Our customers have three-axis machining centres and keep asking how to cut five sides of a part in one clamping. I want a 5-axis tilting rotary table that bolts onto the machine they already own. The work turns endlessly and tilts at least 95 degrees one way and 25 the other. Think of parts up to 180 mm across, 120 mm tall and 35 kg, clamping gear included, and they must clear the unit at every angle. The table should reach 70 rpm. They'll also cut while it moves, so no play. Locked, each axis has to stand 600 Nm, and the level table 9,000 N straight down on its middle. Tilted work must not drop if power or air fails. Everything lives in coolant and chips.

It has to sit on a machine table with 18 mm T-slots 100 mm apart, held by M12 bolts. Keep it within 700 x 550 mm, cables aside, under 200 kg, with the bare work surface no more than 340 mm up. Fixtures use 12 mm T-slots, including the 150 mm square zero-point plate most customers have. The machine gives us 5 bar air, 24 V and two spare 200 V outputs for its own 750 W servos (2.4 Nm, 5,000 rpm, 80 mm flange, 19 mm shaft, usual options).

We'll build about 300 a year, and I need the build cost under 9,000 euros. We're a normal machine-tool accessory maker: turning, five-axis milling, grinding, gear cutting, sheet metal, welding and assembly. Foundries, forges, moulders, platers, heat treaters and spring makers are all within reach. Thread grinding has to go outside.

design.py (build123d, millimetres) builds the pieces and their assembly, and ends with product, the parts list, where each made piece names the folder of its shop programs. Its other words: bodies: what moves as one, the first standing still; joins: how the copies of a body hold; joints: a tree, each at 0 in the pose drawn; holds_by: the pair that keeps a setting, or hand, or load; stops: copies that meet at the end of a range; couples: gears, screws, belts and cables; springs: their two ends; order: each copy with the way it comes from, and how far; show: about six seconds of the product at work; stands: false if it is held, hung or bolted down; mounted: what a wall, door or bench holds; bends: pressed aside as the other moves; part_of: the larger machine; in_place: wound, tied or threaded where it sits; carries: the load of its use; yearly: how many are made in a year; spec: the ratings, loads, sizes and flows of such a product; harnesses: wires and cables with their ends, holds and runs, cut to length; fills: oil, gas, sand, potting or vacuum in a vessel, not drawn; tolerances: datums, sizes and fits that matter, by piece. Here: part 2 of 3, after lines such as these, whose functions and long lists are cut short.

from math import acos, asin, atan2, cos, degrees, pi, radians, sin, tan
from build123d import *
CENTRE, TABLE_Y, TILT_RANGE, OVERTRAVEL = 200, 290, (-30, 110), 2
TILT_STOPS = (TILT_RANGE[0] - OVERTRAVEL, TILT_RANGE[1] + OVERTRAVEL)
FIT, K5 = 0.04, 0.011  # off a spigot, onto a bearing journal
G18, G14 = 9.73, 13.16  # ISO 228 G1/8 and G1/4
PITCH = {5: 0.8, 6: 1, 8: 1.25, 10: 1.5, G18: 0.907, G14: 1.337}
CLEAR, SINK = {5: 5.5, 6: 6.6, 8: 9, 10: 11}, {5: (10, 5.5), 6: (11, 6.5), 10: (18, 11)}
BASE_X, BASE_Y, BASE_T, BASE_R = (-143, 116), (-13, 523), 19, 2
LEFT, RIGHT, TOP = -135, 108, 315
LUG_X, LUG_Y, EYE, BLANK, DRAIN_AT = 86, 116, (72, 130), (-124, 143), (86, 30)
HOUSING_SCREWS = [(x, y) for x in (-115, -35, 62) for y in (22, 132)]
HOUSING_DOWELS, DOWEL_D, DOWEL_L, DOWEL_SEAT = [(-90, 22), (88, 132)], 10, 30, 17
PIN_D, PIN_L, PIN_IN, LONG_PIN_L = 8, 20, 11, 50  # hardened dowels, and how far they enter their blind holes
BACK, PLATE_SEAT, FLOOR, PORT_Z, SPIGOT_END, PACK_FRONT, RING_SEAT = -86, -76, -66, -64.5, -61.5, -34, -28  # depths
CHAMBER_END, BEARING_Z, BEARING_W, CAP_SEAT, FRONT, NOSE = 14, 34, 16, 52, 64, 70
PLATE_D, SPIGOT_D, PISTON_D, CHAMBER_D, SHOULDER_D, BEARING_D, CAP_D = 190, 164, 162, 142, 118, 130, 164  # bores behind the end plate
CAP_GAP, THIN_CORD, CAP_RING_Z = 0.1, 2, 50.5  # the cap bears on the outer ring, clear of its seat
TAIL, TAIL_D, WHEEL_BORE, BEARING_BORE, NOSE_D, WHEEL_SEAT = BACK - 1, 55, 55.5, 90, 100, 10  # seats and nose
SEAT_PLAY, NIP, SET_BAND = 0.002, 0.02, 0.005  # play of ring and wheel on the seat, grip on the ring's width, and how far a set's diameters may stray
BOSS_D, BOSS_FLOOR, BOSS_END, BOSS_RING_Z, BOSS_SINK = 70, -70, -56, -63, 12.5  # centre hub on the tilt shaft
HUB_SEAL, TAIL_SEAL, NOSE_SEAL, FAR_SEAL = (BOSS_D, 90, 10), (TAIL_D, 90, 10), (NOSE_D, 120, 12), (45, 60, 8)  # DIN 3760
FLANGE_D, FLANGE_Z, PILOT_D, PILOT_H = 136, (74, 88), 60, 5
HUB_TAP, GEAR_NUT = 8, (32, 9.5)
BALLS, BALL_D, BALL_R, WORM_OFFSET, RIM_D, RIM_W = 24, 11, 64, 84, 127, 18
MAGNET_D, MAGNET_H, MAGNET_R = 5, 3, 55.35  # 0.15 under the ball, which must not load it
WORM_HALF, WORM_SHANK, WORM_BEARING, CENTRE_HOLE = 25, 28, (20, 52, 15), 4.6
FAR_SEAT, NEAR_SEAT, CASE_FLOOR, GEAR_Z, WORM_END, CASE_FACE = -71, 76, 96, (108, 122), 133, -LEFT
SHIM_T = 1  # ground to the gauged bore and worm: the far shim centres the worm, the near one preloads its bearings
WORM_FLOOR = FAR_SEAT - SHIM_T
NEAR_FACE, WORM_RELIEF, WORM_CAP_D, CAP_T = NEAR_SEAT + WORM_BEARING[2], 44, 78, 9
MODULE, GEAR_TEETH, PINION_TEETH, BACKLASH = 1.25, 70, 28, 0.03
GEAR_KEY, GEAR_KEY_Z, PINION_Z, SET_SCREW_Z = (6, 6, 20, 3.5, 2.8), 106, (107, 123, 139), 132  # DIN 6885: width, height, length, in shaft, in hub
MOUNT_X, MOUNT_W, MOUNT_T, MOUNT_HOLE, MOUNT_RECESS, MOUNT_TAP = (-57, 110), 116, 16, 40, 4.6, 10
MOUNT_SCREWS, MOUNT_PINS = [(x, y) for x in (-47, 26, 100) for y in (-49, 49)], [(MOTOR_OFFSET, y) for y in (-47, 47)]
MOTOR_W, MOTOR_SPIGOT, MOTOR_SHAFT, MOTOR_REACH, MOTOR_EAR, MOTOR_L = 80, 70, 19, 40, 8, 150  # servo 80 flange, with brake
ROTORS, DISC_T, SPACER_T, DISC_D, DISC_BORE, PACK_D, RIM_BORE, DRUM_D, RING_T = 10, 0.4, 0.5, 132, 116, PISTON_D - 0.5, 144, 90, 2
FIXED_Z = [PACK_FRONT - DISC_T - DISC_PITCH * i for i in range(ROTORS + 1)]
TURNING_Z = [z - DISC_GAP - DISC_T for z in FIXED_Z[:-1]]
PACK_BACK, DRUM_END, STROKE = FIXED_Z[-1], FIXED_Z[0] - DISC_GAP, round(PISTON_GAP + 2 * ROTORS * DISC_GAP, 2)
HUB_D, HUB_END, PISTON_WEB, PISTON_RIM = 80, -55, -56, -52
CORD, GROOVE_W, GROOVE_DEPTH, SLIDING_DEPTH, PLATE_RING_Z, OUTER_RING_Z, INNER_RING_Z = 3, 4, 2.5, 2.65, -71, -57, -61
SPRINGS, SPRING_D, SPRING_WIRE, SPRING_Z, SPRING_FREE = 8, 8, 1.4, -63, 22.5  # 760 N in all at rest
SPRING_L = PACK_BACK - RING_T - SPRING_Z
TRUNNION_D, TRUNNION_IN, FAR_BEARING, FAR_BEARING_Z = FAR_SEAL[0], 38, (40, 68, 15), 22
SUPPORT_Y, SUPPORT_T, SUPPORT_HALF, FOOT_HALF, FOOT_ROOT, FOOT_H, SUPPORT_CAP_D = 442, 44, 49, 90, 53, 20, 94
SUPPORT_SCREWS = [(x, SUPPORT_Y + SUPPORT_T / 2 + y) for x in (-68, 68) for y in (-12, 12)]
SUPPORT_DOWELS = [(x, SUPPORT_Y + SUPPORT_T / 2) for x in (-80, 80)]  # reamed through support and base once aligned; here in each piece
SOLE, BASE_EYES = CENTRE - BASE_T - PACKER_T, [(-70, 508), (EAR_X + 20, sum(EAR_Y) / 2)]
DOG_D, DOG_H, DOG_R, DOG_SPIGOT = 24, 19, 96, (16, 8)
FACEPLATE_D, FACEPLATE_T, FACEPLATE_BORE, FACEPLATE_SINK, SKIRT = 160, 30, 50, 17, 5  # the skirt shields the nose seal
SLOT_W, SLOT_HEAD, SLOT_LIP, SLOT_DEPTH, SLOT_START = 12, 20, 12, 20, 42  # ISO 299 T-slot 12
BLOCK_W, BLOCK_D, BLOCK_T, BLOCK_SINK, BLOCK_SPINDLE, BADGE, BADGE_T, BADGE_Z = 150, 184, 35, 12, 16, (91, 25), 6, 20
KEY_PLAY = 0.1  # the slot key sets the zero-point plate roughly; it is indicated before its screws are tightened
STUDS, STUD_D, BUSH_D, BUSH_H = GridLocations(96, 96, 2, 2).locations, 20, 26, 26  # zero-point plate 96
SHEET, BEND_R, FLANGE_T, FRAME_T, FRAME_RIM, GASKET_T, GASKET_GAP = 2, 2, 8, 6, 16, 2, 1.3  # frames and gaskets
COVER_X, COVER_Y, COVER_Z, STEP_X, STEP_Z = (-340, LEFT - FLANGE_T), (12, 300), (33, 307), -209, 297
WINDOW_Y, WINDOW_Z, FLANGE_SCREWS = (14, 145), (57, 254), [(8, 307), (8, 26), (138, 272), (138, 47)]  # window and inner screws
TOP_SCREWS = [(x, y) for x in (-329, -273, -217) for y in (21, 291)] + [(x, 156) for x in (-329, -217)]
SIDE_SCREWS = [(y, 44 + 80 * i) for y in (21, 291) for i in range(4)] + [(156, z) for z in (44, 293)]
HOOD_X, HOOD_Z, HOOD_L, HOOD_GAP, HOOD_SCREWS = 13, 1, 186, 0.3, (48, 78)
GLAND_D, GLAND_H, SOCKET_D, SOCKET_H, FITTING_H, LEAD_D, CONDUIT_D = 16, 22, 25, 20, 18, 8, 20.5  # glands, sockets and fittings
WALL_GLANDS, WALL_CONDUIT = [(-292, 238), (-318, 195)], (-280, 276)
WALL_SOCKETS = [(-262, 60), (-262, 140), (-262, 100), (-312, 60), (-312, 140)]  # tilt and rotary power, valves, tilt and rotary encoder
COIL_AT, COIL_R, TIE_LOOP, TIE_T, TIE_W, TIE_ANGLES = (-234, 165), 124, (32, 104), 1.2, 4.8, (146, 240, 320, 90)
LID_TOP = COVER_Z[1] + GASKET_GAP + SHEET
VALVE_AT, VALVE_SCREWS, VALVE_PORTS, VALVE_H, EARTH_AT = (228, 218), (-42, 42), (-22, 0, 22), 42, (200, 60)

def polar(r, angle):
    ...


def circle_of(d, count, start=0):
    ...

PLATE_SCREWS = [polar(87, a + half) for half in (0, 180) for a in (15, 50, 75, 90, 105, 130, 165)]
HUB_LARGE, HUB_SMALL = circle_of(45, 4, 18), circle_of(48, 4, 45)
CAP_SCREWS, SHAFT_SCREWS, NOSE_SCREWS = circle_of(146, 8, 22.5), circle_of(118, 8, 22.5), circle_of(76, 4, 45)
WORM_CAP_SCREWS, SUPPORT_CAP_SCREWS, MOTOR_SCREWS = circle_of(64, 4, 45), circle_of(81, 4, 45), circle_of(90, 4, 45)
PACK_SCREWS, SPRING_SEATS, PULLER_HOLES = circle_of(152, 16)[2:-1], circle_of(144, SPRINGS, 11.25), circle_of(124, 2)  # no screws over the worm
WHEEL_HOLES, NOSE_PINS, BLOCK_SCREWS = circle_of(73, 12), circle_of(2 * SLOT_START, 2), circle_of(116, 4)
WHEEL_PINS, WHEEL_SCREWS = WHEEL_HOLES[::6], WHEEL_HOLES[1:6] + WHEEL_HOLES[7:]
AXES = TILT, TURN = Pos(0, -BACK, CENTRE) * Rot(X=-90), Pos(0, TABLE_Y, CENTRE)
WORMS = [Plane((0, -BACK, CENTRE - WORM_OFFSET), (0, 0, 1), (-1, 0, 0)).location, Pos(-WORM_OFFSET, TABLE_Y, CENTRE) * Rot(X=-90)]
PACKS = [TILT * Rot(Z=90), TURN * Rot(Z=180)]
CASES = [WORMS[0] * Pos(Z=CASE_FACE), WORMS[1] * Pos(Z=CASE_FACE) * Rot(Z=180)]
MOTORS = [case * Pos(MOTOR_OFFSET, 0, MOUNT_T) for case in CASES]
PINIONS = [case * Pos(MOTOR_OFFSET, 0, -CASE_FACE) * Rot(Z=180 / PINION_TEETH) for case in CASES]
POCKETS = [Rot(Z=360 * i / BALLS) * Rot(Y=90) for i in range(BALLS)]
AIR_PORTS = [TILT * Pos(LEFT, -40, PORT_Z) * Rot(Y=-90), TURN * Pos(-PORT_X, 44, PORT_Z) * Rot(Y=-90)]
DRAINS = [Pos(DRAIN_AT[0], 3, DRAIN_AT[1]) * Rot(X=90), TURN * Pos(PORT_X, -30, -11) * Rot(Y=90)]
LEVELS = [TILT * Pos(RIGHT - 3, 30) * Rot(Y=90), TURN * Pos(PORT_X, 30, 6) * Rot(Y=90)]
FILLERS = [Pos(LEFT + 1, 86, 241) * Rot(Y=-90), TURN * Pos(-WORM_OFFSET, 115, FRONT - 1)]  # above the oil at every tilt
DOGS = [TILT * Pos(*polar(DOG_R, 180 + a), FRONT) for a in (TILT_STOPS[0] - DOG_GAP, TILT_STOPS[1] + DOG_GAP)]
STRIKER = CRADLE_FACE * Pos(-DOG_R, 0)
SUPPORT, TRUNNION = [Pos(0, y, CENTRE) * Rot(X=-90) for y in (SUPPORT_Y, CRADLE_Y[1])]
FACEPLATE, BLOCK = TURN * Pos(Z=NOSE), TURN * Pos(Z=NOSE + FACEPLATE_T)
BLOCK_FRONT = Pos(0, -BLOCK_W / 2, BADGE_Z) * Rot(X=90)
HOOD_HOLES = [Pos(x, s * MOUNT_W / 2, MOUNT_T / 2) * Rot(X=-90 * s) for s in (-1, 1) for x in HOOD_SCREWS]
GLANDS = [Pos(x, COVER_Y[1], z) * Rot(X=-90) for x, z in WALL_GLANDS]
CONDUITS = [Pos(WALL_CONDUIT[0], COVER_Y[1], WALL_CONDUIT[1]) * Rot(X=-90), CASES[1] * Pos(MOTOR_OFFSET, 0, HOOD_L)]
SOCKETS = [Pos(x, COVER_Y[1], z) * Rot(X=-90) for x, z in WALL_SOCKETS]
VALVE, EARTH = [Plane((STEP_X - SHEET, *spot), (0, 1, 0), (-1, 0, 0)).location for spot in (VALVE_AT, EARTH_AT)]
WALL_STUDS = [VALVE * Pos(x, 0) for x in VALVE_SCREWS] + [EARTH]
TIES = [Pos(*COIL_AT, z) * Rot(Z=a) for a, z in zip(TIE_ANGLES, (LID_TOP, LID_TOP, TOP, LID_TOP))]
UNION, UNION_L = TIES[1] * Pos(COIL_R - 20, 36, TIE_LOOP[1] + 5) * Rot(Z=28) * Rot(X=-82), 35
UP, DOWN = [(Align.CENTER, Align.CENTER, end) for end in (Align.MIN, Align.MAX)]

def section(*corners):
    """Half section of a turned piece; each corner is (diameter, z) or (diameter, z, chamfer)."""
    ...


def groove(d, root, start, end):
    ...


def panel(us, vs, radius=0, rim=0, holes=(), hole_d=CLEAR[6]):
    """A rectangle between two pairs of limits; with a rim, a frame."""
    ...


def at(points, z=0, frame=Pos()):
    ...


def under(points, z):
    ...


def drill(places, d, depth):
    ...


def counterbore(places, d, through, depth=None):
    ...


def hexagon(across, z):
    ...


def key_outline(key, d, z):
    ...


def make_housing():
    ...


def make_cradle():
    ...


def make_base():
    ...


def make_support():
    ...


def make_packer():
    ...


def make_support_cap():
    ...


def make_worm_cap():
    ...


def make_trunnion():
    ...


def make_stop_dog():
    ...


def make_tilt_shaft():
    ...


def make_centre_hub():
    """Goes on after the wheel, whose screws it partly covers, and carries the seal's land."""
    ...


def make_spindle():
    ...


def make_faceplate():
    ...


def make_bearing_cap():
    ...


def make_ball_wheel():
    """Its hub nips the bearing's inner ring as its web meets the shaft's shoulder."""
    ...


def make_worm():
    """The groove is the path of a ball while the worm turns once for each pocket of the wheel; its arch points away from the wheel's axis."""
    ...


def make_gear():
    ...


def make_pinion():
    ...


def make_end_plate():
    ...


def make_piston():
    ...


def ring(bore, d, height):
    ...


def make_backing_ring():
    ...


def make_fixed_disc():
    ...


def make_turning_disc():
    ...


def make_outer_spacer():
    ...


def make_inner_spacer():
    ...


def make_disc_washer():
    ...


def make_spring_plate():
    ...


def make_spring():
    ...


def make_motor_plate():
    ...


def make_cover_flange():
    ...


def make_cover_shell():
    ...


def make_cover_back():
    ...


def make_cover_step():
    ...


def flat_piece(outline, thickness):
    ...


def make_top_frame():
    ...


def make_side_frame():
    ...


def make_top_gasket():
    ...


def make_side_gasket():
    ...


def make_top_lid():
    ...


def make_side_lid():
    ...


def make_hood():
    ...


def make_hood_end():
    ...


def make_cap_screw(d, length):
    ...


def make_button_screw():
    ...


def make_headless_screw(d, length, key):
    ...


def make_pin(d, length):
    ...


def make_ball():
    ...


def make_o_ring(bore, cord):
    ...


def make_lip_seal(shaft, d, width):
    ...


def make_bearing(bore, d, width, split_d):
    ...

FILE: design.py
def make_locknut(thread, d, width):
    with BuildPart() as nut:
        add(ring(thread, d, width))
        with PolarLocations(d / 2, 4):
            Box(width / 2 + 1, width / 2 + 1, width, align=UP, mode=Mode.SUBTRACT)
    return nut.part


def make_key(key, d, z):
    return flat_piece(key_outline(key, d, z), key[1])


def make_eye_bolt():
    with BuildPart() as bolt:
        revolve(section((0, -18), (10, -18, 0.6), (10, 0), (20, 0), (20, 4), (12, 7), (0, 7)))
        with Locations(Pos(Z=21)):
            Torus(16.5, 4, rotation=(0, 90, 0))
    return bolt.part


def make_motor(length):
    with BuildPart() as motor:
        extrude(panel((-MOTOR_W / 2, MOTOR_W / 2), (-MOTOR_W / 2, MOTOR_W / 2), 6), length)
        Cylinder(MOTOR_SPIGOT / 2 - 0.01, 3, align=DOWN)
        drill(at(circle_of(104, 4, 45), length), 28, length - MOTOR_EAR)
        drill(at(MOTOR_SCREWS, MOTOR_EAR), CLEAR[6], MOTOR_EAR)
        Hole(MOTOR_SHAFT / 2 + 0.03, MOTOR_REACH)
    return motor.part


def make_motor_shaft():
    with BuildPart() as shaft:
        with Locations(Pos(Z=CASE_FACE + MOUNT_T)):
            Cylinder(MOTOR_SHAFT / 2, 2 * MOTOR_REACH)
        extrude(key_outline(GEAR_KEY, MOTOR_SHAFT, PINION_Z[0] + 16), GEAR_KEY[1])
    return shaft.part


def make_gland(d, bore):
    with BuildPart() as gland:
        revolve(section((0, -8), (d, -8), (d, 0), (d + 3, 0), (d + 3, GLAND_H, 3), (0, GLAND_H)))
        extrude(hexagon(d + 4, 0), 4)
        extrude(hexagon(d + 4, 8), 9)
        Hole(bore / 2)
    return gland.part


def make_port_fitting(height):
    with BuildPart() as fitting:
        revolve(section((0, -9), (G14, -9, 0.6), (G14, 0), (15, 0), (15, height, 1), (0, height)))
        extrude(hexagon(17, 3.5), 5)
    return fitting.part


def make_nut():
    with BuildPart() as nut:
        extrude(hexagon(8, 0), 4.7)
        Hole(2.5)
    return nut.part


def make_socket():
    with BuildPart() as socket:
        revolve(section((0, -SOCKET_H), (23, -SOCKET_H), (23, -8), (SOCKET_D, -8), (SOCKET_D, 0), (23, 0), (23, SOCKET_H), (0, SOCKET_H)))
        extrude(hexagon(30, 0), 5)
        with Locations(Pos(Z=SOCKET_H - 12), Pos(Z=-SOCKET_H)):
            add(ring(17, 20, 12), mode=Mode.SUBTRACT)
    return socket.part


def make_panel_nut(thread):
    with BuildPart() as nut:
        extrude(hexagon(thread + 5, -SHEET), -4)
        Hole(thread / 2)
    return nut.part


def make_fitting():
    with BuildPart() as fitting:
        revolve(section((5, -6), (G18, -6), (G18, 0), (14, 0), (14, FITTING_H, 1), (LEAD_D, FITTING_H), (LEAD_D, 2), (5, 2)))
        extrude(hexagon(5, 2), -8, mode=Mode.SUBTRACT)
    return fitting.part


def make_tube_union():
    with BuildPart() as union:
        revolve(section((0, 0), (13, 0), *groove(13, 10, 2, 3), *groove(13, 10, UNION_L - 3, UNION_L - 2), (13, UNION_L), (0, UNION_L)))
        extrude(hexagon(17, 19), 4)
        Hole(LEAD_D / 2)  # the two tubes that it joins are laid as one
    return union.part


def make_valve_unit():
    with BuildPart() as unit:
        Box(96, 40, 5, align=UP)
        Box(70, 70, 30, align=UP)
        with Locations((-22, 20, 30), (22, 20, 30)):
            Box(20, 28, 30, align=UP)  # solenoids
        with Locations((-22, 35, 15), (22, 35, 15)):
            Cylinder(9, 44, rotation=(90, 0, 0))  # pressure switches
        with Locations((0, -35, 15)):
            Cylinder(6, 40, rotation=(90, 0, 0))  # silencer
        ports = at([(x, -20) for x in VALVE_PORTS], VALVE_H)
        with Locations(*ports):
            Cylinder(7, VALVE_H - 30, align=DOWN)
        drill(ports, LEAD_D, 16)
        drill(at([(x, 0) for x in VALVE_SCREWS], 5), CLEAR[5], 5)
    return unit.part


def make_cable_tie():
    w, h = TIE_LOOP
    with BuildPart() as tie:
        with BuildSketch(Plane.XZ):
            with Locations((COIL_R, h / 2 + TIE_T)):
                RectangleRounded(w + 2 * TIE_T, h + 2 * TIE_T, 4 + TIE_T)
                RectangleRounded(w, h, 4, mode=Mode.SUBTRACT)
            with Locations((COIL_R, h + TIE_T)):
                Rectangle(7, 6, align=UP[1:])
                with Locations((0, 3)):
                    Rectangle(TIE_T, 55, rotation=-20, align=UP[1:])
        extrude(amount=TIE_W / 2, both=True)
    return tie.part


def make_t_nut():
    with BuildPart() as nut:
        Box(18, 18, 7, align=DOWN)
        Box(18, SLOT_W - 0.4, 7, align=UP)
        Hole(5)
    return nut.part


def make_zero_point_plate():
    with BuildPart() as block:
        Box(BLOCK_W, BLOCK_W, BLOCK_T, align=UP)
        Cylinder(BLOCK_D / 2, BLOCK_T, align=UP, mode=Mode.INTERSECT)
        chamfer(block.edges().group_by(Axis.Z)[-1], 1)
        Cylinder((FACEPLATE_BORE - FIT / 2) / 2, 5, align=DOWN)  # its centring stud and slot key
        with Locations((BLOCK_W / 2 - 3.5, 0)):
            Box(7, SLOT_W - KEY_PLAY, 4, align=DOWN)
        counterbore(at(BLOCK_SCREWS, BLOCK_T), 10, BLOCK_T, BLOCK_SINK)
        drill([stud * Pos(Z=BLOCK_T) for stud in STUDS], BUSH_D, BUSH_H)
        with BuildSketch(Plane(BLOCK_FRONT)):
            SlotOverall(*BADGE)
        extrude(amount=-BADGE_T, mode=Mode.SUBTRACT)
    return block.part


def make_zero_point_cover():
    with BuildPart() as cover:
        with BuildSketch():
            SlotOverall(*BADGE)
        extrude(amount=-BADGE_T)
        Hole(BLOCK_SPINDLE / 2)
        with Locations((-26, 0, -0.6), (26, 0, -0.6)):
            add(ring(11, 13, 1), mode=Mode.SUBTRACT)
    return cover.part


if __name__ == "__main__":
    m5, m6, m6_long, m8, m10, m10_long = [make_cap_screw(*size) for size in ((5, 12), (6, 16), (6, 20), (8, 30), (10, 25), (10, 40))]
    button, dowel, pin, motor_shaft = make_button_screw(), make_pin(DOWEL_D, DOWEL_L), make_pin(PIN_D, PIN_L), make_motor_shaft()
    main_inner, main_outer = make_bearing(BEARING_BORE, BEARING_D, BEARING_W, 108)
    worm_inner, worm_outer = make_bearing(*WORM_BEARING, 34)
    far_inner, far_outer = make_bearing(*FAR_BEARING, 49)

    def each(piece, frames, places=(Pos(),)):
        return [frame * place * piece for frame in frames for place in places]

    assembly = Compound(children=[
        Pos() * make_base(),  # Base-1
        Pos() * make_housing(),  # Housing-1
        Pos() * make_cradle(),  # Cradle-1
        SUPPORT * make_support(),  # Support-1
        Pos(Z=BASE_T) * make_packer(),  # Packer-1
        *each(m10_long, at(SUPPORT_SCREWS, CENTRE - SOLE + FOOT_H)),  # Support screw
        *each(m10, under(HOUSING_SCREWS, SINK[10][1])),  # Base screw
        *each(dowel, at(HOUSING_DOWELS + SUPPORT_DOWELS, BASE_T - DOWEL_L / 2)),  # Dowel
        *each(make_eye_bolt(), [Pos(*EYE, TOP) * Rot(Z=-36), *[eye * Rot(Z=90 * k) for k, eye in enumerate(at(BASE_EYES, BASE_T))]]),  # Eye bolt
        Pos(*BLANK, TOP) * button,  # Blanking screw-1
        TILT * make_tilt_shaft(),  # Tilt shaft-1
        *each(m8, [TILT], under(SHAFT_SCREWS, FLANGE_Z[0])),  # Shaft screw
        TILT * make_centre_hub(),  # Centre hub-1
        TILT * Pos(Z=BOSS_RING_Z) * make_o_ring(TAIL_D - 1, THIN_CORD),  # Hub O-ring-1
        *each(m5, [TILT], under(HUB_LARGE, TAIL + BOSS_SINK)),  # Hub screw
        TRUNNION * make_trunnion(),  # Trunnion-1
        SUPPORT * Pos(Z=FAR_BEARING_Z) * far_inner,  # Far bearing inner-1
        SUPPORT * Pos(Z=FAR_BEARING_Z) * far_outer,  # Far bearing outer-1
        SUPPORT * Rot(X=180) * make_lip_seal(*FAR_SEAL),  # Far seal-1
        SUPPORT * Pos(Z=SUPPORT_T) * make_support_cap(),  # Support cap-1
        *each(m5, at(SUPPORT_CAP_SCREWS, SUPPORT_T + CAP_T - SINK[5][1], SUPPORT)),  # Support cap screw
        *each(make_stop_dog(), DOGS + [STRIKER]),  # Stop dog
        *each(make_cap_screw(10, 35), DOGS + [STRIKER], [Pos(Z=DOG_H - SINK[10][1])]),  # Dog screw
        TURN * make_spindle(),  # Spindle-1
        FACEPLATE * make_faceplate(),  # Faceplate-1
        *each(m10, at(NOSE_SCREWS, FACEPLATE_T - FACEPLATE_SINK, FACEPLATE)),  # Faceplate screw
        *each(pin, at(NOSE_PINS, NOSE - PIN_IN, TURN)),  # Faceplate dowel
        *each(main_inner, AXES, [Pos(Z=BEARING_Z)]),  # Main bearing inner
        *each(main_outer, AXES, [Pos(Z=BEARING_Z)]),  # Main bearing outer
        *each(make_o_ring(BEARING_D, THIN_CORD), AXES, [Pos(Z=CAP_RING_Z + 0.8)]),  # Cap O-ring
        *each(make_bearing_cap(), AXES),  # Bearing cap
        *each(m6, AXES, at(CAP_SCREWS, FRONT - SINK[6][1])),  # Bearing cap screw
        *each(make_lip_seal(*NOSE_SEAL), AXES, [Pos(Z=FRONT)]),  # Nose seal
        *each(make_ball_wheel(), AXES),  # Ball wheel
        *each(make_pin(MAGNET_D, MAGNET_H), AXES, [pocket * Pos(Z=MAGNET_R) for pocket in POCKETS]),  # Magnet
        *each(make_ball(), AXES, [pocket * Pos(Z=BALL_R) for pocket in POCKETS]),  # Ball
        *each(make_pin(PIN_D, LONG_PIN_L), AXES, at(WHEEL_PINS, WHEEL_SEAT + PIN_IN - LONG_PIN_L)),  # Wheel dowel
        *each(make_cap_screw(8, 70), AXES, under(WHEEL_SCREWS, TURNING_Z[-1] - RING_T)),  # Wheel screw
        *each(make_worm(), WORMS),  # Worm
        *each(worm_inner, WORMS, [Pos(Z=FAR_SEAT), Pos(Z=NEAR_SEAT)]),  # Worm bearing inner
        *each(worm_outer, WORMS, [Pos(Z=FAR_SEAT), Pos(Z=NEAR_SEAT)]),  # Worm bearing outer
        *each(ring(42, WORM_BEARING[1] - 0.2, SHIM_T), WORMS, [Pos(Z=WORM_FLOOR), Pos(Z=NEAR_FACE)]),  # Shim
        *each(make_worm_cap(), WORMS, [Pos(Z=CASE_FLOOR)]),  # Worm cap
        *each(m5, WORMS, at(WORM_CAP_SCREWS, CASE_FLOOR + CAP_T - SINK[5][1])),  # Worm cap screw
        *each(make_key(GEAR_KEY, WORM_BEARING[0], GEAR_KEY_Z), WORMS),  # Gear key
        *each(make_gear(), WORMS),  # Gear
        *each(make_locknut(WORM_BEARING[0], *GEAR_NUT), WORMS, [Pos(Z=GEAR_Z[1])]),  # Gear locknut
        *each(make_pinion(), PINIONS),  # Pinion
        *each(make_headless_screw(5, 6, 2.5), PINIONS, [Pos(0, MOTOR_SHAFT / 2 + 6, SET_SCREW_Z) * Rot(X=-90)]),  # Set screw
        *each(make_motor_plate(), CASES),  # Motor plate
        *each(m6_long, CASES, at(MOUNT_SCREWS, MOUNT_T - SINK[6][1])),  # Motor plate screw
        *each(pin, CASES, at(MOUNT_PINS, -PIN_IN)),  # Motor plate dowel
        *each(make_o_ring(MOTOR_SPIGOT - 2 * THIN_CORD, THIN_CORD), MOTORS, [Pos(Z=0.8 - MOUNT_RECESS)]),  # Motor O-ring
        MOTORS[0] * make_motor(MOTOR_L),  # Tilt motor-1
        PINIONS[0] * motor_shaft,  # Tilt motor shaft-1
        MOTORS[1] * make_motor(MOTOR_L),  # Rotary motor-1
        PINIONS[1] * motor_shaft,  # Rotary motor shaft-1
        *each(m6, MOTORS, at(MOTOR_SCREWS, MOTOR_EAR)),  # Motor screw
        *each(make_backing_ring(), PACKS),  # Backing ring
        *each(make_fixed_disc(), PACKS, [Pos(Z=z) for z in FIXED_Z]),  # Fixed disc
        *each(make_outer_spacer(), PACKS, [Pos(Z=z + DISC_T) for z in FIXED_Z[1:]]),  # Outer spacer
        *each(make_spring_plate(), PACKS, [Pos(Z=PACK_BACK - RING_T)]),  # Spring plate
        *each(make_cap_screw(5, 25), PACKS, under(PACK_SCREWS, PACK_BACK - RING_T)),  # Pack screw
        *each(make_turning_disc(), AXES, [Pos(Z=z) for z in TURNING_Z]),  # Turning disc
        *each(make_inner_spacer(), AXES, [Pos(Z=z + DISC_T) for z in TURNING_Z[1:]]),  # Inner spacer
        *each(make_disc_washer(), AXES, [Pos(Z=TURNING_Z[-1] - RING_T)]),  # Disc washer
        *each(make_piston(), AXES),  # Piston
        *each(make_o_ring(PISTON_D - 2 * SLIDING_DEPTH, CORD), AXES, [Pos(Z=OUTER_RING_Z)]),  # Outer O-ring
        *each(make_o_ring(HUB_D + 2 * (SLIDING_DEPTH - CORD), CORD), AXES, [Pos(Z=INNER_RING_Z)]),  # Inner O-ring
        *each(make_spring(), AXES, at(SPRING_SEATS, SPRING_Z)),  # Spring
        *each(make_end_plate(), AXES),  # End plate
        *each(make_o_ring(SPIGOT_D - 2 * GROOVE_DEPTH, CORD), AXES, [Pos(Z=PLATE_RING_Z)]),  # Plate O-ring
        TILT * Pos(Z=BACK) * Rot(X=180) * make_lip_seal(*HUB_SEAL),  # Hub seal-1
        TURN * Pos(Z=BACK) * Rot(X=180) * make_lip_seal(*TAIL_SEAL),  # Tail seal-1
        *each(m5, AXES, under(PLATE_SCREWS, BACK + SINK[5][1])),  # End plate screw
        *each(make_headless_screw(G14, 10, 7), DRAINS),  # Oil plug
        *each(make_port_fitting(10), LEVELS),  # Sight glass
        *each(make_port_fitting(16), FILLERS),  # Breather
        *each(make_fitting(), AIR_PORTS),  # Air fitting
        Pos() * make_cover_flange(),  # Cover flange-1
        *each(m6_long, [Pos(COVER_X[1], y, z) * Rot(Y=-90) for y, z in FLANGE_SCREWS]),  # Flange screw
        Pos() * make_cover_shell(),  # Cover shell-1
        Pos() * make_cover_back(),  # Cover back-1
        Pos() * make_cover_step(),  # Cover step-1
        Pos(Z=COVER_Z[1] - FRAME_T) * make_top_frame(),  # Top frame-1
        Pos(Z=COVER_Z[1]) * make_top_gasket(),  # Top gasket-1
        Pos(Z=COVER_Z[1] + GASKET_GAP) * make_top_lid(),  # Top lid-1
        *each(button, at(TOP_SCREWS, LID_TOP)),  # Top screw
        Plane.YZ.offset(COVER_X[0]).location * make_side_frame(),  # Side frame-1
        Plane.YZ.offset(COVER_X[0] - GASKET_T).location * make_side_gasket(),  # Side gasket-1
        Plane.YZ.offset(COVER_X[0] - GASKET_GAP - SHEET).location * make_side_lid(),  # Side lid-1
        *each(button, [Pos(COVER_X[0] - GASKET_GAP - SHEET, y, z) * Rot(Y=-90) for y, z in SIDE_SCREWS]),  # Side screw
        CASES[1] * make_hood(),  # Hood-1
        CASES[1] * make_hood_end(),  # Hood end-1
        *each(button, CASES[1:], [hole * Pos(Z=HOOD_GAP + SHEET) for hole in HOOD_HOLES]),  # Hood screw
        *each(make_gland(GLAND_D, LEAD_D), GLANDS),  # Gland
        *each(make_panel_nut(GLAND_D), GLANDS),  # Gland nut
        *each(make_gland(SOCKET_D, CONDUIT_D), CONDUITS),  # Conduit fitting
        *each(make_socket(), SOCKETS),  # Socket
        *each(make_panel_nut(SOCKET_D), SOCKETS + CONDUITS),  # Socket nut
        *each(make_cable_tie(), TIES),  # Cable tie
        UNION * make_tube_union(),  # Tube union-1
        VALVE * make_valve_unit(),  # Valve unit-1
        *each(make_pin(5, 15), WALL_STUDS, [Pos(Z=-SHEET)]),  # Wall stud
        *each(make_nut(), WALL_STUDS[:2], [Pos(Z=5)]),  # Valve nut
        EARTH * make_nut(),  # Earth nut-1
        BLOCK * make_zero_point_plate(),  # Zero-point plate-1
        BLOCK * BLOCK_FRONT * make_zero_point_cover(),  # Zero-point cover-1
        BLOCK * BLOCK_FRONT * make_headless_screw(BLOCK_SPINDLE, BADGE_T, 8),  # Zero-point spindle-1
        *each(ring(STUD_D, BUSH_D, BUSH_H), [BLOCK * Pos(Z=BLOCK_T - BUSH_H)], STUDS),  # Zero-point bush
        *each(make_t_nut(), [BLOCK * Pos(x, y, -SLOT_LIP) * Rot(Z=90 * i) for i, (x, y) in enumerate(BLOCK_SCREWS)]),  # T-nut
        *each(m10_long, at(BLOCK_SCREWS, BLOCK_T - BLOCK_SINK, BLOCK)),  # Zero-point screw
    ])


def copies(name, count, axis=0):
    """Names of the copies of a piece, of which each drive has count."""
    return [f"{name}-{axis * count + k + 1}" for k in range(count)]


def point(frame, x=0, y=0, z=0):
    return [round(v, 3) for v in (frame * Pos(x, y, z)).position]


def way(frame, sign=1):
    return [round(sign * v, 5) for v in frame.z_axis.direction]


def put(names, side, travel, **more):
    return {"put": [names] if isinstance(names, str) else names, "from": side, "travel": travel, **more}


def made(material, finish, *names, **more):
    return {name: {"folder": name.lower().replace(" ", "_"), "material": material, "finish": finish, **more} for name in names}


def bought(what, *names, **more):
    return {name: {"bought": what, **more} for name in names}


def thread(male, d, pitch, start, end):
    return [{"male": male, "d": d, "pitch": pitch, "from": [0, 0, start], "to": [0, 0, end]}]


def dowel_holes(places, zone):
    return [{"at": point(place), "size": "H7", "position": zone} for place in places]


def matched_seat(d):
    return {"at": [d / 2, 0, (WHEEL_SEAT + BEARING_Z) / 2], "size": [-SET_BAND, SET_BAND]}


def drive_copies(i, *pieces):
    return [copy for piece in pieces for copy in copies(*((piece, 1) if isinstance(piece, str) else piece), i)]


def turning(i):
    return drive_copies(i, "Ball wheel", ("Wheel dowel", 2), ("Wheel screw", len(WHEEL_SCREWS)), "Main bearing inner", ("Ball", BALLS), ("Magnet", BALLS),
                        ("Turning disc", ROTORS), ("Inner spacer", ROTORS - 1), "Disc washer")


def gearing_steps(i, shaft):
    """Main bearing, worm, shaft and ball wheel; the shaft guides the wheel, which turns as its balls run into the groove."""
    n, front, out, key_side = i + 1, way(AXES[i]), way(WORMS[i]), way(WORMS[i] * Rot(Y=90))
    wheel = [put(copies(name, BALLS, i)[k], way(AXES[i] * pocket), 15) for k, pocket in enumerate(POCKETS) for name in ("Magnet", "Ball")]
    far, near = zip(copies("Worm bearing inner", 2, i), copies("Worm bearing outer", 2, i))
    return [put([f"Main bearing inner-{n}", f"Main bearing outer-{n}"], front, 40), put(f"Cap O-ring-{n}", front, 20),
            put(f"Bearing cap-{n}", front, 20), put(copies("Bearing cap screw", 8, i), front, 30), put(f"Nose seal-{n}", front, 20),
            {"group": f"worm {n}", "steps": [{"put": [f"Worm-{n}"]}, put(far, way(WORMS[i], -1), 20), put(near, out, 60), put(f"Gear key-{n}", key_side, 10)]},
            put(f"Shim-{2 * n - 1}", out, 220), put(f"@worm {n}", out, 220), put(f"Shim-{2 * n}", out, 50),
            put(f"Worm cap-{n}", out, 50), put(copies("Worm cap screw", 4, i), out, 50),
            put(f"Gear-{n}", out, 50), put(f"Gear locknut-{n}", out, 20), put(shaft, front, 160),
            {"group": f"wheel {n}", "steps": [{"put": [f"Ball wheel-{n}"]}, *wheel]},
            put(f"@wheel {n}", way(AXES[i], -1), 130, lead=round(2 * pi * BALLS * (WORM_OFFSET - BALL_R)), at=point(AXES[i])),
            put(copies("Wheel dowel", 2, i), way(AXES[i], -1), 110)]


def clamp_steps(i):
    n, front, back = i + 1, way(AXES[i]), way(AXES[i], -1)
    layers = [copies(name, ROTORS + more, i) for name, more in (("Fixed disc", 1), ("Outer spacer", 0), ("Turning disc", 0), ("Inner spacer", -1))]
    pack = [f"Backing ring-{n}", *[layer[k] for k in range(ROTORS + 1) for layer in layers if k < len(layer)], f"Disc washer-{n}", f"Spring plate-{n}"]
    piston = [{"put": [f"Piston-{n}"]}, put(f"Outer O-ring-{n}", front, 20), put(f"Inner O-ring-{n}", front, 20)]
    return [*[put(layer, back, 65) for layer in pack],
            put(copies("Wheel screw", len(WHEEL_SCREWS), i), back, 115), put(copies("Pack screw", len(PACK_SCREWS), i), back, 70),
            {"group": f"piston {n}", "steps": piston},
            {"group": f"cylinder {n}", "steps": [
                {"put": [f"End plate-{n}"]}, put(f"Plate O-ring-{n}", front, 40), put(f"@piston {n}", front, 30), put(copies("Spring", SPRINGS, i), front, 25)]},
            put(f"@cylinder {n}", back, 50), put(copies("End plate screw", 14, i), back, 25),
            *[put(f"{name}-{n}", way(ports[i]), 20) for name, ports in (("Oil plug", DRAINS), ("Sight glass", LEVELS), ("Breather", FILLERS), ("Air fitting", AIR_PORTS))]]


def motor_steps(i, motor):
    n, out, inward = i + 1, way(WORMS[i]), way(WORMS[i], -1)
    return [put(copies("Motor plate dowel", 2, i), out, 20), put(f"Motor plate-{n}", out, 20),
            put(copies("Motor plate screw", 6, i), out, 30), put(f"Motor O-ring-{n}", out, 10),
            {"group": motor, "steps": [{"put": [f"{motor}-1", f"{motor} shaft-1"]}, put(f"Pinion-{n}", inward, 40),
                                       put(f"Set screw-{n}", way(PINIONS[i] * Rot(X=-90)), 10)]},
            put(f"@{motor}", out, 50), put(copies("Motor screw", 4, i), out, 160)]


def end(copy, by, frame, x=0, y=0, z=0, sign=1):
    return {"on": copy, "by": by, "at": point(frame, x, y, z), "out": way(frame, sign)}


def plug(k, sign, threaded=False):
    return {**end(f"Socket-{k + 1}", "M23 8" if k < 2 else "M23 12", SOCKETS[k], z=sign * SOCKET_H, sign=sign), "keyed": f"insert coded {k + 1}", "fitted_in_place": threaded}


def tilt_lead(k):
    return end("Tilt motor-1", "lead", MOTORS[0] * Pos(Z=111 + 30 * k) * Rot(Y=-90), z=MOTOR_W / 2)


def valve_port(k):
    return end("Valve unit-1", "fitting", VALVE, VALVE_PORTS[k], -20, VALVE_H)


def cable(kind, d, cores=(), start="a"):
    """From a plug, with its pins in the order of the cores, to a unit's leads or an open end."""
    wired = [[net, str(pin), net, colour, amps] for pin, (net, colour, amps) in enumerate(cores, 1)]
    return {"kind": kind, "d": d, "from": start, "to": "b", **({"cores": wired} if cores else {})}


def servo_cables(power_d=7.5, encoder_d=5.5):
    return [cable(POWER_CABLE, power_d, POWER_CORES + BRAKE_CORES), cable(ENCODER_CABLE, encoder_d, ENCODER_CORES, "c")]


def gripped(name, frames, *numbers):
    return {f"{name}-{n}": {"by": f"{name}-{n}", "at": point(frames[n - 1], z=GLAND_H / 2), "along": way(frames[n - 1])} for n in numbers}


def harness(name, cables, ends, runs, holds=None, after="Valve nut-2", **more):
    return {"name": name, "ends": dict(zip("abc", ends)), "holds": holds or {}, "runs": runs, "cables": cables, "after": after, **more}


def coiled(lead_in, radius, z, inward, rise, passes, slack):
    """The way of a cable through the ties of the coil on the cover, its free end and its holds."""
    via, holds = list(lead_in), {}
    for n in passes:
        turn, k = divmod(n, len(TIES))
        r, height, arc = radius - inward * turn, z + rise * turn, (TIE_ANGLES[(k + 1) % len(TIES)] - TIE_ANGLES[k]) % 360
        holds[f"tie {n + 1}"] = {"tie": f"Cable tie-{k + 1}", "at": point(TIES[k], r, 0, height), "along": way(TIES[k] * Rot(X=-90)), "after": "Cable tie-4"}
        via += [f"tie {n + 1}", round(r * radians(arc)) + slack[k] + turn % 2, point(TIES[k], *polar(r, arc / 2), height)]
    return via[:-2], {"by": "open", "at": point(TIES[k], r - 2, 30, height), "out": way(TIES[k] * Rot(Z=8) * Rot(X=90))}, holds


def machine_cable(i, fork, *coil):
    """Power and encoder cable of one motor, each on its own plug, in one sleeve from the fork on."""
    via, tail, ties = coiled(*coil)
    return harness(f"{DRIVES[i][0].title()} cable", servo_cables(8.5, 6), [plug(i, 1), tail, plug(i + 3, 1)],
                   [["a", 95, "fork"], ["c", 95, "fork"], {"via": ["fork", *via, 30, "b"], "cover": "sleeve"}], {"fork": {"at": fork, "along": PLUS_Y}, **ties}, "Cable tie-4")


def valve_cable():
    via, tail, ties = coiled([640, [-255, 520, 200], [-295, 350, 325]], COIL_R - 8, 9, 0, 16, range(20), (1, 1, 1, 3))
    return harness("Valve cable", [cable(SIGNAL_CABLE + ", heavy black jacket", 15, VALVE_CORES)], [plug(2, 1), tail], [["a", *via, 30, "b"]], ties, "Cable tie-4")


def air_supply():
    via, tail, ties = coiled([135, "Gland-2", 580, [-345, 360, 195], [-380, 320, 250], [-378, 190, 370]], COIL_R + 12, 101, 8, 0, range(1, 16), (2, 5, 30, -2))
    k, union = via.index("tie 14") + 1, {"by": "Tube union-1", "at": point(UNION, z=UNION_L / 2), "along": way(UNION), "after": "Tube union-1"}
    via[k:k + 2] = 56, "union", 104
    return harness("Air supply", [AIR_TUBE], [valve_port(1), tail], [["a", *via, 30, "b"]], {**gripped("Gland", GLANDS, 2), **ties, "union": union})


# In the order of their pins; pin 2 of an M23 power insert is its leading earth contact
POWER_CORES = [("U", "brown", 4.5), ("PE", "green-yellow", 0), ("W", "grey", 4.5), ("V", "black", 4.5)]
BRAKE_CORES = [("BRAKE+", "red", 0.4), ("BRAKE-", "violet", 0.4)]
ENCODER_CORES = [("+5V", "red", 0.2), ("GND", "black", 0.2), ("DATA+", "white", 0.02), ("DATA-", "blue", 0.02), ("BAT+", "orange", 0.01), ("BAT-", "brown", 0.01)]
VALVE_CORES = [("+24V", "brown", 0.1), ("0V", "blue", 0.3), ("TILT_CLAMP", "white", 0.1), ("TURN_CLAMP", "green", 0.1),
               ("TILT_HELD", "yellow", 0.02), ("TURN_HELD", "grey", 0.02), ("TILT_FREE", "pink", 0.02), ("TURN_FREE", "red", 0.02)]
POWER_CABLE, ENCODER_CABLE = "6x0.75 screened robot cable", "6x0.25 screened twisted pair robot cable"
SIGNAL_CABLE, AIR_TUBE = "8x0.25 screened cable", cable("white PU hose 8x5", LEAD_D)
DRIVES = [("tilt", "frame", "cradle", -1), ("rotary", "cradle", "table", 1)]
RATIO = BALLS * GEAR_TEETH // PINION_TEETH
PLUS_X, MINUS_X, PLUS_Y, MINUS_Y, ABOVE, BELOW = [1, 0, 0], [-1, 0, 0], [0, 1, 0], [0, -1, 0], [0, 0, 1], [0, 0, -1]
COVER_PAINT, BLACK = "#4b4840 paint", "blackened steel"
RUBBER, ZERO_POINT = {"material": "rubber NBR", "finish": "black rubber"}, "zero-point clamping plate 96, 150 x 150 x 35"
ZERO_POINT_PARTS = ["Zero-point plate-1", "Zero-point cover-1", "Zero-point spindle-1", *copies("Zero-point bush", 4)]
SERVO = "servo motor 80, 200 V 750 W 2.4 Nm 5000 rpm, absolute encoder, shaft seal, holding brake 24 V"

product = {
    "name": "Tilting rotary table",
    "yearly": 300,
    "part_of": "machining centre",
    "pieces": {
        **made("cast iron GJL-300", "#858380 paint", "Housing", "Cradle", "Support"),
        **made("structural steel S355", "steel", "Base", "Packer"),
        **made("alloy steel 42CrMo4", "steel", "Tilt shaft", "Centre hub", "Spindle", "Trunnion"),
        **made("nitriding steel 31CrMoV9", "steel", "Ball wheel", "Worm", "Gear", "Pinion"),
        **made("steel C45", "steel", "Faceplate", "End plate", "Piston", "Backing ring", "Bearing cap", "Worm cap"),
        **made("steel C45", BLACK, "Support cap", "Motor plate"),
        **made("alloy steel 42CrMo4", BLACK, "Stop dog"),

        **made("spring steel", "steel", "Fixed disc", "Turning disc", flexible=True),  # hardened precision strip, as are the spacers
        **made("spring steel", "steel", "Outer spacer", "Inner spacer", "Disc washer", "Spring plate", "Spring"),
        **made("mild steel S235", COVER_PAINT, "Cover flange", "Top frame", "Side frame"),
        **made("steel DC01", COVER_PAINT, "Cover shell", "Cover back", "Cover step", "Top lid", "Side lid", "Hood", "Hood end"),
        **made("foam", "black rubber", "Top gasket", "Side gasket"),  # closed-cell NBR
        **bought("ISO4762 M5x12", "End plate screw", "Worm cap screw", "Support cap screw", "Hub screw", finish=BLACK),
        **bought("ISO4762 M5x25", "Pack screw", finish=BLACK),  # 12.9, 9 Nm: the fixed discs hold 950 Nm by friction
        **bought("ISO4762 M6x16", "Bearing cap screw", "Motor screw", finish=BLACK),
        **bought("ISO4762 M6x20", "Flange screw", "Motor plate screw", finish="zinc steel"),
        **bought("ISO4762 M8x30", "Shaft screw", finish=BLACK),
        **bought("ISO4762 M8x70", "Wheel screw", finish=BLACK),
        **bought("ISO4762 M10x25", "Base screw", "Faceplate screw", finish=BLACK),  # 12.9
        **bought("ISO4762 M10x35", "Dog screw", finish=BLACK),
        **bought("ISO4762 M10x40", "Zero-point screw", "Support screw", finish=BLACK),
        **bought("ISO7380 M6x10", "Top screw", "Side screw", "Hood screw", "Blanking screw", finish="zinc steel"),  # masked seats under their heads earth lids and hood
        **bought("ISO4026 M5x6", "Set screw"),  # fitted with threadlocker
        **bought("STUD M5x15", "Wall stud"),
        **bought("ISO4032 M5", "Valve nut", "Earth nut"),
        **bought("ISO2338 10x30", "Dowel"),
        **bought("ISO2338 8x20", "Faceplate dowel", "Motor plate dowel"),
        **bought("ISO2338 8x50", "Wheel dowel"),
        # Sorted in steps of 0.002: the size is picked to the gauged centre distance, for the preload
        **bought("steel ball 11, ISO 3290 grade 5", "Ball", material="bearing steel 100Cr6", finish="steel"),
        **bought("MAGNET 5x3", "Magnet"),
        **bought("ORING 159x3", "Plate O-ring", **RUBBER),
        **bought("ORING 156.5x3", "Outer O-ring", **RUBBER),
        **bought("ORING 79.5x3", "Inner O-ring", **RUBBER),
        **bought("ORING 130x2", "Cap O-ring", **RUBBER),
        **bought("ORING 66x2", "Motor O-ring", **RUBBER),
        **bought("ORING 54x2", "Hub O-ring", **RUBBER),
        **bought("lip seal DIN 3760 70x90x10", "Hub seal", **RUBBER),
        **bought("lip seal DIN 3760 55x90x10", "Tail seal", **RUBBER),
        **bought("lip seal DIN 3760 100x120x12", "Nose seal", **RUBBER),
        **bought("lip seal DIN 3760 45x60x8", "Far seal", **RUBBER),
        **bought("BEARING 6008", "Far bearing inner", "Far bearing outer"),  # the sealed, greased kind
        **bought("crossed roller bearing 90x130x16, class P2, preloaded, sealed and greased", "Main bearing inner", "Main bearing outer", material="bearing steel 100Cr6", finish="steel"),
        **bought("angular contact ball bearing 7304, 20x52x15", "Worm bearing inner", "Worm bearing outer", material="bearing steel 100Cr6", finish="steel"),
        **bought("shim ring DIN 988 42x52x1", "Shim", material="steel"),
        # The nut's locking screw is undrawn
        **bought("slotted locknut M20x1 with locking screw", "Gear locknut", material="steel", threads=thread(False, WORM_BEARING[0], 1, 0, GEAR_NUT[1])),
        **bought("parallel key DIN 6885 6x6x20", "Gear key", material="steel"),
        **bought("eye bolt JIS B 1168 M10", "Eye bolt", material="steel", finish="dark steel", threads=thread(True, 10, PITCH[10], 0, -18)),
        # Its taper thread seals in the G1/4 port and is drawn parallel
        **bought("socket pipe plug DIN 906 R1/4", "Oil plug", material="steel", finish=BLACK, threads=thread(True, G14, PITCH[G14], 0, -10)),
        **bought("oil sight glass G1/4", "Sight glass", material="brass", threads=thread(True, G14, PITCH[G14], 0, -9)),
        **bought("filler plug G1/4 with breather valve 0.2 bar", "Breather", material="brass", threads=thread(True, G14, PITCH[G14], 0, -9)),
        **bought("push-in fitting G1/8 for tube 8, inner hexagon", "Air fitting", material="brass", finish="nickel", threads=thread(True, G18, PITCH[G18], 0, -6)),
        **bought("push-in bulkhead union for tube 8", "Tube union", material="brass", finish="nickel"),
        **bought("cable gland M16x1.5", "Gland", material="brass", finish="nickel", threads=thread(True, GLAND_D, 1.5, 0, -8)),
        **bought("gland locknut M16x1.5", "Gland nut", material="brass", finish="nickel", threads=thread(False, GLAND_D, 1.5, -SHEET, -SHEET - 4)),
        **bought("liquid-tight conduit fitting M25x1.5", "Conduit fitting", material="brass", finish="nickel", threads=thread(True, SOCKET_D, 1.5, 0, -8)),
        **bought("M23 feed-through socket, M25x1.5", "Socket", material="brass", finish="nickel", threads=thread(True, SOCKET_D, 1.5, 0, -8)),
        **bought("socket locknut M25x1.5", "Socket nut", material="brass", finish="nickel", threads=thread(False, SOCKET_D, 1.5, -SHEET, -SHEET - 4)),
        **bought(SERVO, "Tilt motor", "Rotary motor", finish="black paint", grams=3200),  # spring-applied brakes, order them for 3.2 Nm
        **bought(SERVO, "Tilt motor shaft", "Rotary motor shaft", material="steel"),
        **bought("valve terminal, two 3/2 solenoid valves 24 V 2 W with pressure switches and silencer", "Valve unit", finish="aluminium", grams=520),
        **bought(ZERO_POINT, "Zero-point plate", material="steel", finish=BLACK),  # without its clamping slides
        **bought(ZERO_POINT, "Zero-point spindle", material="steel", finish=BLACK, threads=thread(True, BLOCK_SPINDLE, 1, 0, -BADGE_T)),
        **bought(ZERO_POINT, "Zero-point cover", material="steel", finish="brass", threads=thread(False, BLOCK_SPINDLE, 1, 0, -BADGE_T)),
        **bought(ZERO_POINT, "Zero-point bush", material="steel", finish="brass"),
        **bought("cable tie 4.8 x 360", "Cable tie", material="PA6", finish="black plastic", flexible=True),
        **bought("T-nut DIN 508 M10 for slot 12", "T-nut", material="steel", finish=BLACK, threads=thread(False, 10, PITCH[10], -7, 7)),
    },
    # The balls spin in their pockets, but are listed with their wheel
    "bodies": {
        "frame": ["Base-1"],
        "cradle": ["Cradle-1", "Tilt shaft-1", *copies("Shaft screw", 8), "Trunnion-1", "Far bearing inner-1", "Stop dog-3", "Dog screw-3", *turning(0),
                   "Centre hub-1", "Hub O-ring-1", *copies("Hub screw", 4), "Tail seal-1",
                   "Rotary motor-1", "Hood-1", "Hood end-1", *copies("Hood screw", 4), "Conduit fitting-2", "Socket nut-7",
                   *drive_copies(1, "Main bearing outer", "Bearing cap", ("Bearing cap screw", 8), "Nose seal", ("Worm bearing outer", 2), "Worm cap",
                                 ("Worm cap screw", 4), "Motor plate", ("Motor plate screw", 6), "Motor O-ring", ("Motor screw", 4), "Backing ring",
                                 ("Fixed disc", ROTORS + 1), ("Outer spacer", ROTORS), "Spring plate", ("Pack screw", len(PACK_SCREWS)), "End plate", "Plate O-ring",
                                 ("End plate screw", 14), ("Motor plate dowel", 2), "Oil plug", "Sight glass", "Breather", "Air fitting",
                                 ("Spring", SPRINGS), "Cap O-ring", ("Shim", 2))],
        "table": ["Spindle-1", "Faceplate-1", *copies("Faceplate screw", 4), *copies("Faceplate dowel", 2), *turning(1),
                  *ZERO_POINT_PARTS, *copies("T-nut", 4), *copies("Zero-point screw", 4)],
        **{f"{name} {body}": members for i, (name, *_) in enumerate(DRIVES) for body, members in (
            ("motor", [f"{name.title()} motor shaft-1", *drive_copies(i, "Pinion", "Set screw")]),
            ("worm", drive_copies(i, "Worm", ("Worm bearing inner", 2), "Gear key", "Gear", "Gear locknut")),
            ("piston", drive_copies(i, "Piston", "Outer O-ring", "Inner O-ring")))},
    },
    "joins": [
        # Dowels are m6, driven into H7, and drawn at the nominal size
        *[[dowel, "Base-1", "press"] for dowel in copies("Dowel", 4)],
        *[[dowel, seat, "press"] for name, i, seat in (
            ("Wheel dowel", 0, "Tilt shaft-1"), ("Wheel dowel", 1, "Spindle-1"), ("Faceplate dowel", 0, "Spindle-1"),
            ("Motor plate dowel", 0, "Housing-1"), ("Motor plate dowel", 1, "Cradle-1")) for dowel in copies(name, 2, i)],
        *[[stud, "Cover back-1", "press"] for stud in copies("Wall stud", 3)],
        *[[part, "Zero-point plate-1", "press"] for part in ["Zero-point cover-1", *copies("Zero-point bush", 4)]],  # they come fitted
        *[[tie, below, "rests"] for tie, below in zip(copies("Cable tie", 4), ("Top lid-1", "Top lid-1", "Cover flange-1", "Top lid-1"))],
        ["Trunnion-1", "Cradle-1", "press"], ["Far bearing inner-1", "Trunnion-1", "press"], ["Far seal-1", "Support-1", "press"],
        ["Hub seal-1", "End plate-1", "press"], ["Tail seal-1", "End plate-2", "press"],
        *[[f"{a}-1", f"{b}-1", "weld"] for a, b in (  # TIG
            ("Cover shell", "Cover flange"), ("Cover step", "Cover shell"), ("Cover step", "Cover flange"), ("Top frame", "Cover shell"),
            ("Side frame", "Cover shell"), ("Cover back", "Cover shell"), ("Cover back", "Cover flange"), ("Cover back", "Cover step"),
            ("Cover back", "Top frame"), ("Cover back", "Side frame"), ("Hood end", "Hood"))],
        *[join for i in (0, 1) for join in (
            [f"Nose seal-{i + 1}", f"Bearing cap-{i + 1}", "press"],
            *[[inner, f"Worm-{i + 1}", "press"] for inner in copies("Worm bearing inner", 2, i)],
            *[[magnet, steel, "magnet"] for magnet, ball in zip(copies("Magnet", BALLS, i), copies("Ball", BALLS, i)) for steel in (ball, f"Ball wheel-{i + 1}")])],
    ],
    "joints": [joint for i, (name, carrier, output, *_) in enumerate(DRIVES) for joint in (
        {"name": name, "type": "hinge", "on": carrier, "moves": output, "at": point(AXES[i]), "axis": way(AXES[i]), **({} if i else {"range": TILT_STOPS})},
        {"name": f"{name} worm", "type": "hinge", "on": carrier, "moves": f"{name} worm", "at": point(WORMS[i]), "axis": way(WORMS[i])},
        {"name": f"{name} motor", "type": "hinge", "on": carrier, "moves": f"{name} motor", "at": point(MOTORS[i]), "axis": way(MOTORS[i]),
         "holds_by": [f"{name.title()} motor-1", f"{name.title()} motor shaft-1"], **({} if i else {"range": [RATIO * a for a in TILT_STOPS]})},
        {"name": f"{name} clamp", "type": "slide", "on": carrier, "moves": f"{name} piston", "at": point(AXES[i], z=FLOOR), "axis": way(AXES[i]), "range": [0, STROKE]})],
    "couples": [couple for i, (name, *_, sense) in enumerate(DRIVES) for couple in (
        {"follows": f"{name} worm", "drive": f"{name} motor", "ratio": -PINION_TEETH / GEAR_TEETH, "between": [f"Gear-{i + 1}", f"Pinion-{i + 1}"]},
        {"follows": name, "drive": f"{name} worm", "ratio": sense / BALLS, "between": [copies("Ball", BALLS, i)[(i + 1) * BALLS // 4], f"Worm-{i + 1}"]})],
    "stops": [
        *[{"joint": "tilt", "at": angle, "between": ["Stop dog-3", f"Stop dog-{k + 1}"]} for k, angle in enumerate(TILT_STOPS)],
        *[{"joint": f"{name} clamp", "at": end, "between": [f"Piston-{i + 1}", other]} for i, (name, *_) in enumerate(DRIVES)
          for end, other in ((0, f"End plate-{i + 1}"), (STROKE, copies("Fixed disc", ROTORS + 1, i)[-1]))],
    ],
    # The piston bends the friction rings together, the nearest furthest
    "bends": [[disc, f"Piston-{i + 1}"] for i in (0, 1) for disc in copies("Fixed disc", ROTORS + 1, i)[-2:] + copies("Turning disc", ROTORS, i)[-1:]],
    "springs": [{"copy": spring, "from": [f"{name} piston", point(AXES[i], *seat, SPRING_Z)], "to": [carrier, point(AXES[i], *seat, SPRING_Z + SPRING_L)]}
                for i, (name, carrier, *_) in enumerate(DRIVES) for spring, seat in zip(copies("Spring", SPRINGS, i), SPRING_SEATS)],
    "order": [
        {"group": "hub", "steps": [{"put": ["Centre hub-1"]}, put("Hub O-ring-1", PLUS_Y, 15)]},
        {"group": "hood", "steps": [{"put": ["Hood-1"]}, put("Hood end-1", PLUS_X, 110), put("Conduit fitting-2", PLUS_Y, 15), put("Socket nut-7", MINUS_Y, 185)]},
        {"group": "cradle", "steps": [
            {"put": ["Cradle-1"]}, put("Trunnion-1", PLUS_Y, 45), *gearing_steps(1, "Spindle-1"), *clamp_steps(1), put("Tail seal-1", BELOW, 15),
            *motor_steps(1, "Rotary motor"), put("@hood", PLUS_Y, 185), put(copies("Hood screw", 2), BELOW, 15), put(copies("Hood screw", 2, 1), ABOVE, 15),
            put("Tilt shaft-1", MINUS_Y, 15), put(copies("Shaft screw", 8), MINUS_Y, 40), put("Stop dog-3", MINUS_Y, 15), put("Dog screw-3", MINUS_Y, 50)]},
        {"group": "support", "steps": [{"put": ["Support-1"]}, put("Far seal-1", MINUS_Y, 15)]},
        {"group": "cover", "steps": [
            {"put": ["Cover shell-1"]}, put("Cover back-1", PLUS_Y, 10), put("Side frame-1", MINUS_X, 15), put("Top frame-1", ABOVE, 15),
            put("Cover step-1", ABOVE, 20), put("Cover flange-1", PLUS_X, 10), put(copies("Wall stud", 3), PLUS_X, 20),
            put([*copies("Gland", 2), *copies("Socket", 5), "Conduit fitting-1"], PLUS_Y, 30),
            *[{"put": [nut], "path": [[0, -60, 0], [0, 0, 170 - z], [-140, 0, 0]]}
              for nut, (_, z) in zip(copies("Gland nut", 2) + copies("Socket nut", 6), [*WALL_GLANDS, *WALL_SOCKETS, WALL_CONDUIT])]]},
        {"group": "base", "steps": [{"put": ["Base-1"]}, put(copies("Dowel", 2), ABOVE, 20)]},
        {"put": ["Housing-1"]}, put(["Eye bolt-1", "Blanking screw-1"], ABOVE, 25), put("@base", BELOW, 25), put(copies("Base screw", 6), BELOW, 45),
        put(copies("Stop dog", 2), PLUS_Y, 15), put(copies("Dog screw", 2), PLUS_Y, 50), *gearing_steps(0, "@cradle"), *clamp_steps(0),
        put("@hub", MINUS_Y, 40), put(copies("Hub screw", 4), MINUS_Y, 30), put("Hub seal-1", MINUS_Y, 15), *motor_steps(0, "Tilt motor"),
        put("@support", PLUS_Y, 180), put(["Far bearing inner-1", "Far bearing outer-1"], PLUS_Y, 30), put("Packer-1", PLUS_Y, 90),
        put(copies("Support screw", 4), ABOVE, 45), put(copies("Dowel", 2, 1), ABOVE, 45), put("Support cap-1", PLUS_Y, 15),
        put(copies("Support cap screw", 4), PLUS_Y, 25), put("@cover", MINUS_X, 180), put(copies("Flange screw", 2), MINUS_X, 55), put("Flange screw-3", MINUS_X, 230),
        {"put": ["Flange screw-4"], "path": [[-40, 0, 0], [0, 0, 25], [-190, 0, 0]]}, put(["Eye bolt-2", "Eye bolt-3"], ABOVE, 25),
        put("Earth nut-1", MINUS_X, 140), put("Valve unit-1", MINUS_X, 140), put(copies("Valve nut", 2), MINUS_X, 140),
        put("Side gasket-1", MINUS_X, 10), put("Side lid-1", MINUS_X, 10), put(copies("Side screw", len(SIDE_SCREWS)), MINUS_X, 15),
        put("Top gasket-1", ABOVE, 10), put("Top lid-1", ABOVE, 10), put(copies("Top screw", len(TOP_SCREWS)), ABOVE, 15),
        put(copies("Faceplate dowel", 2), ABOVE, 20), put("Faceplate-1", ABOVE, 60), put(copies("Faceplate screw", 4), ABOVE, 50),
        *[put(f"T-nut-{k + 1}", side, 35) for k, side in enumerate((PLUS_X, PLUS_Y, MINUS_X, MINUS_Y))],
        put(ZERO_POINT_PARTS, ABOVE, 30), put(copies("Zero-point screw", 4), ABOVE, 60), {"put": copies("Cable tie", 4), "in_place": "tied"}, put("Tube union-1", way(UNION), 20),
    ],
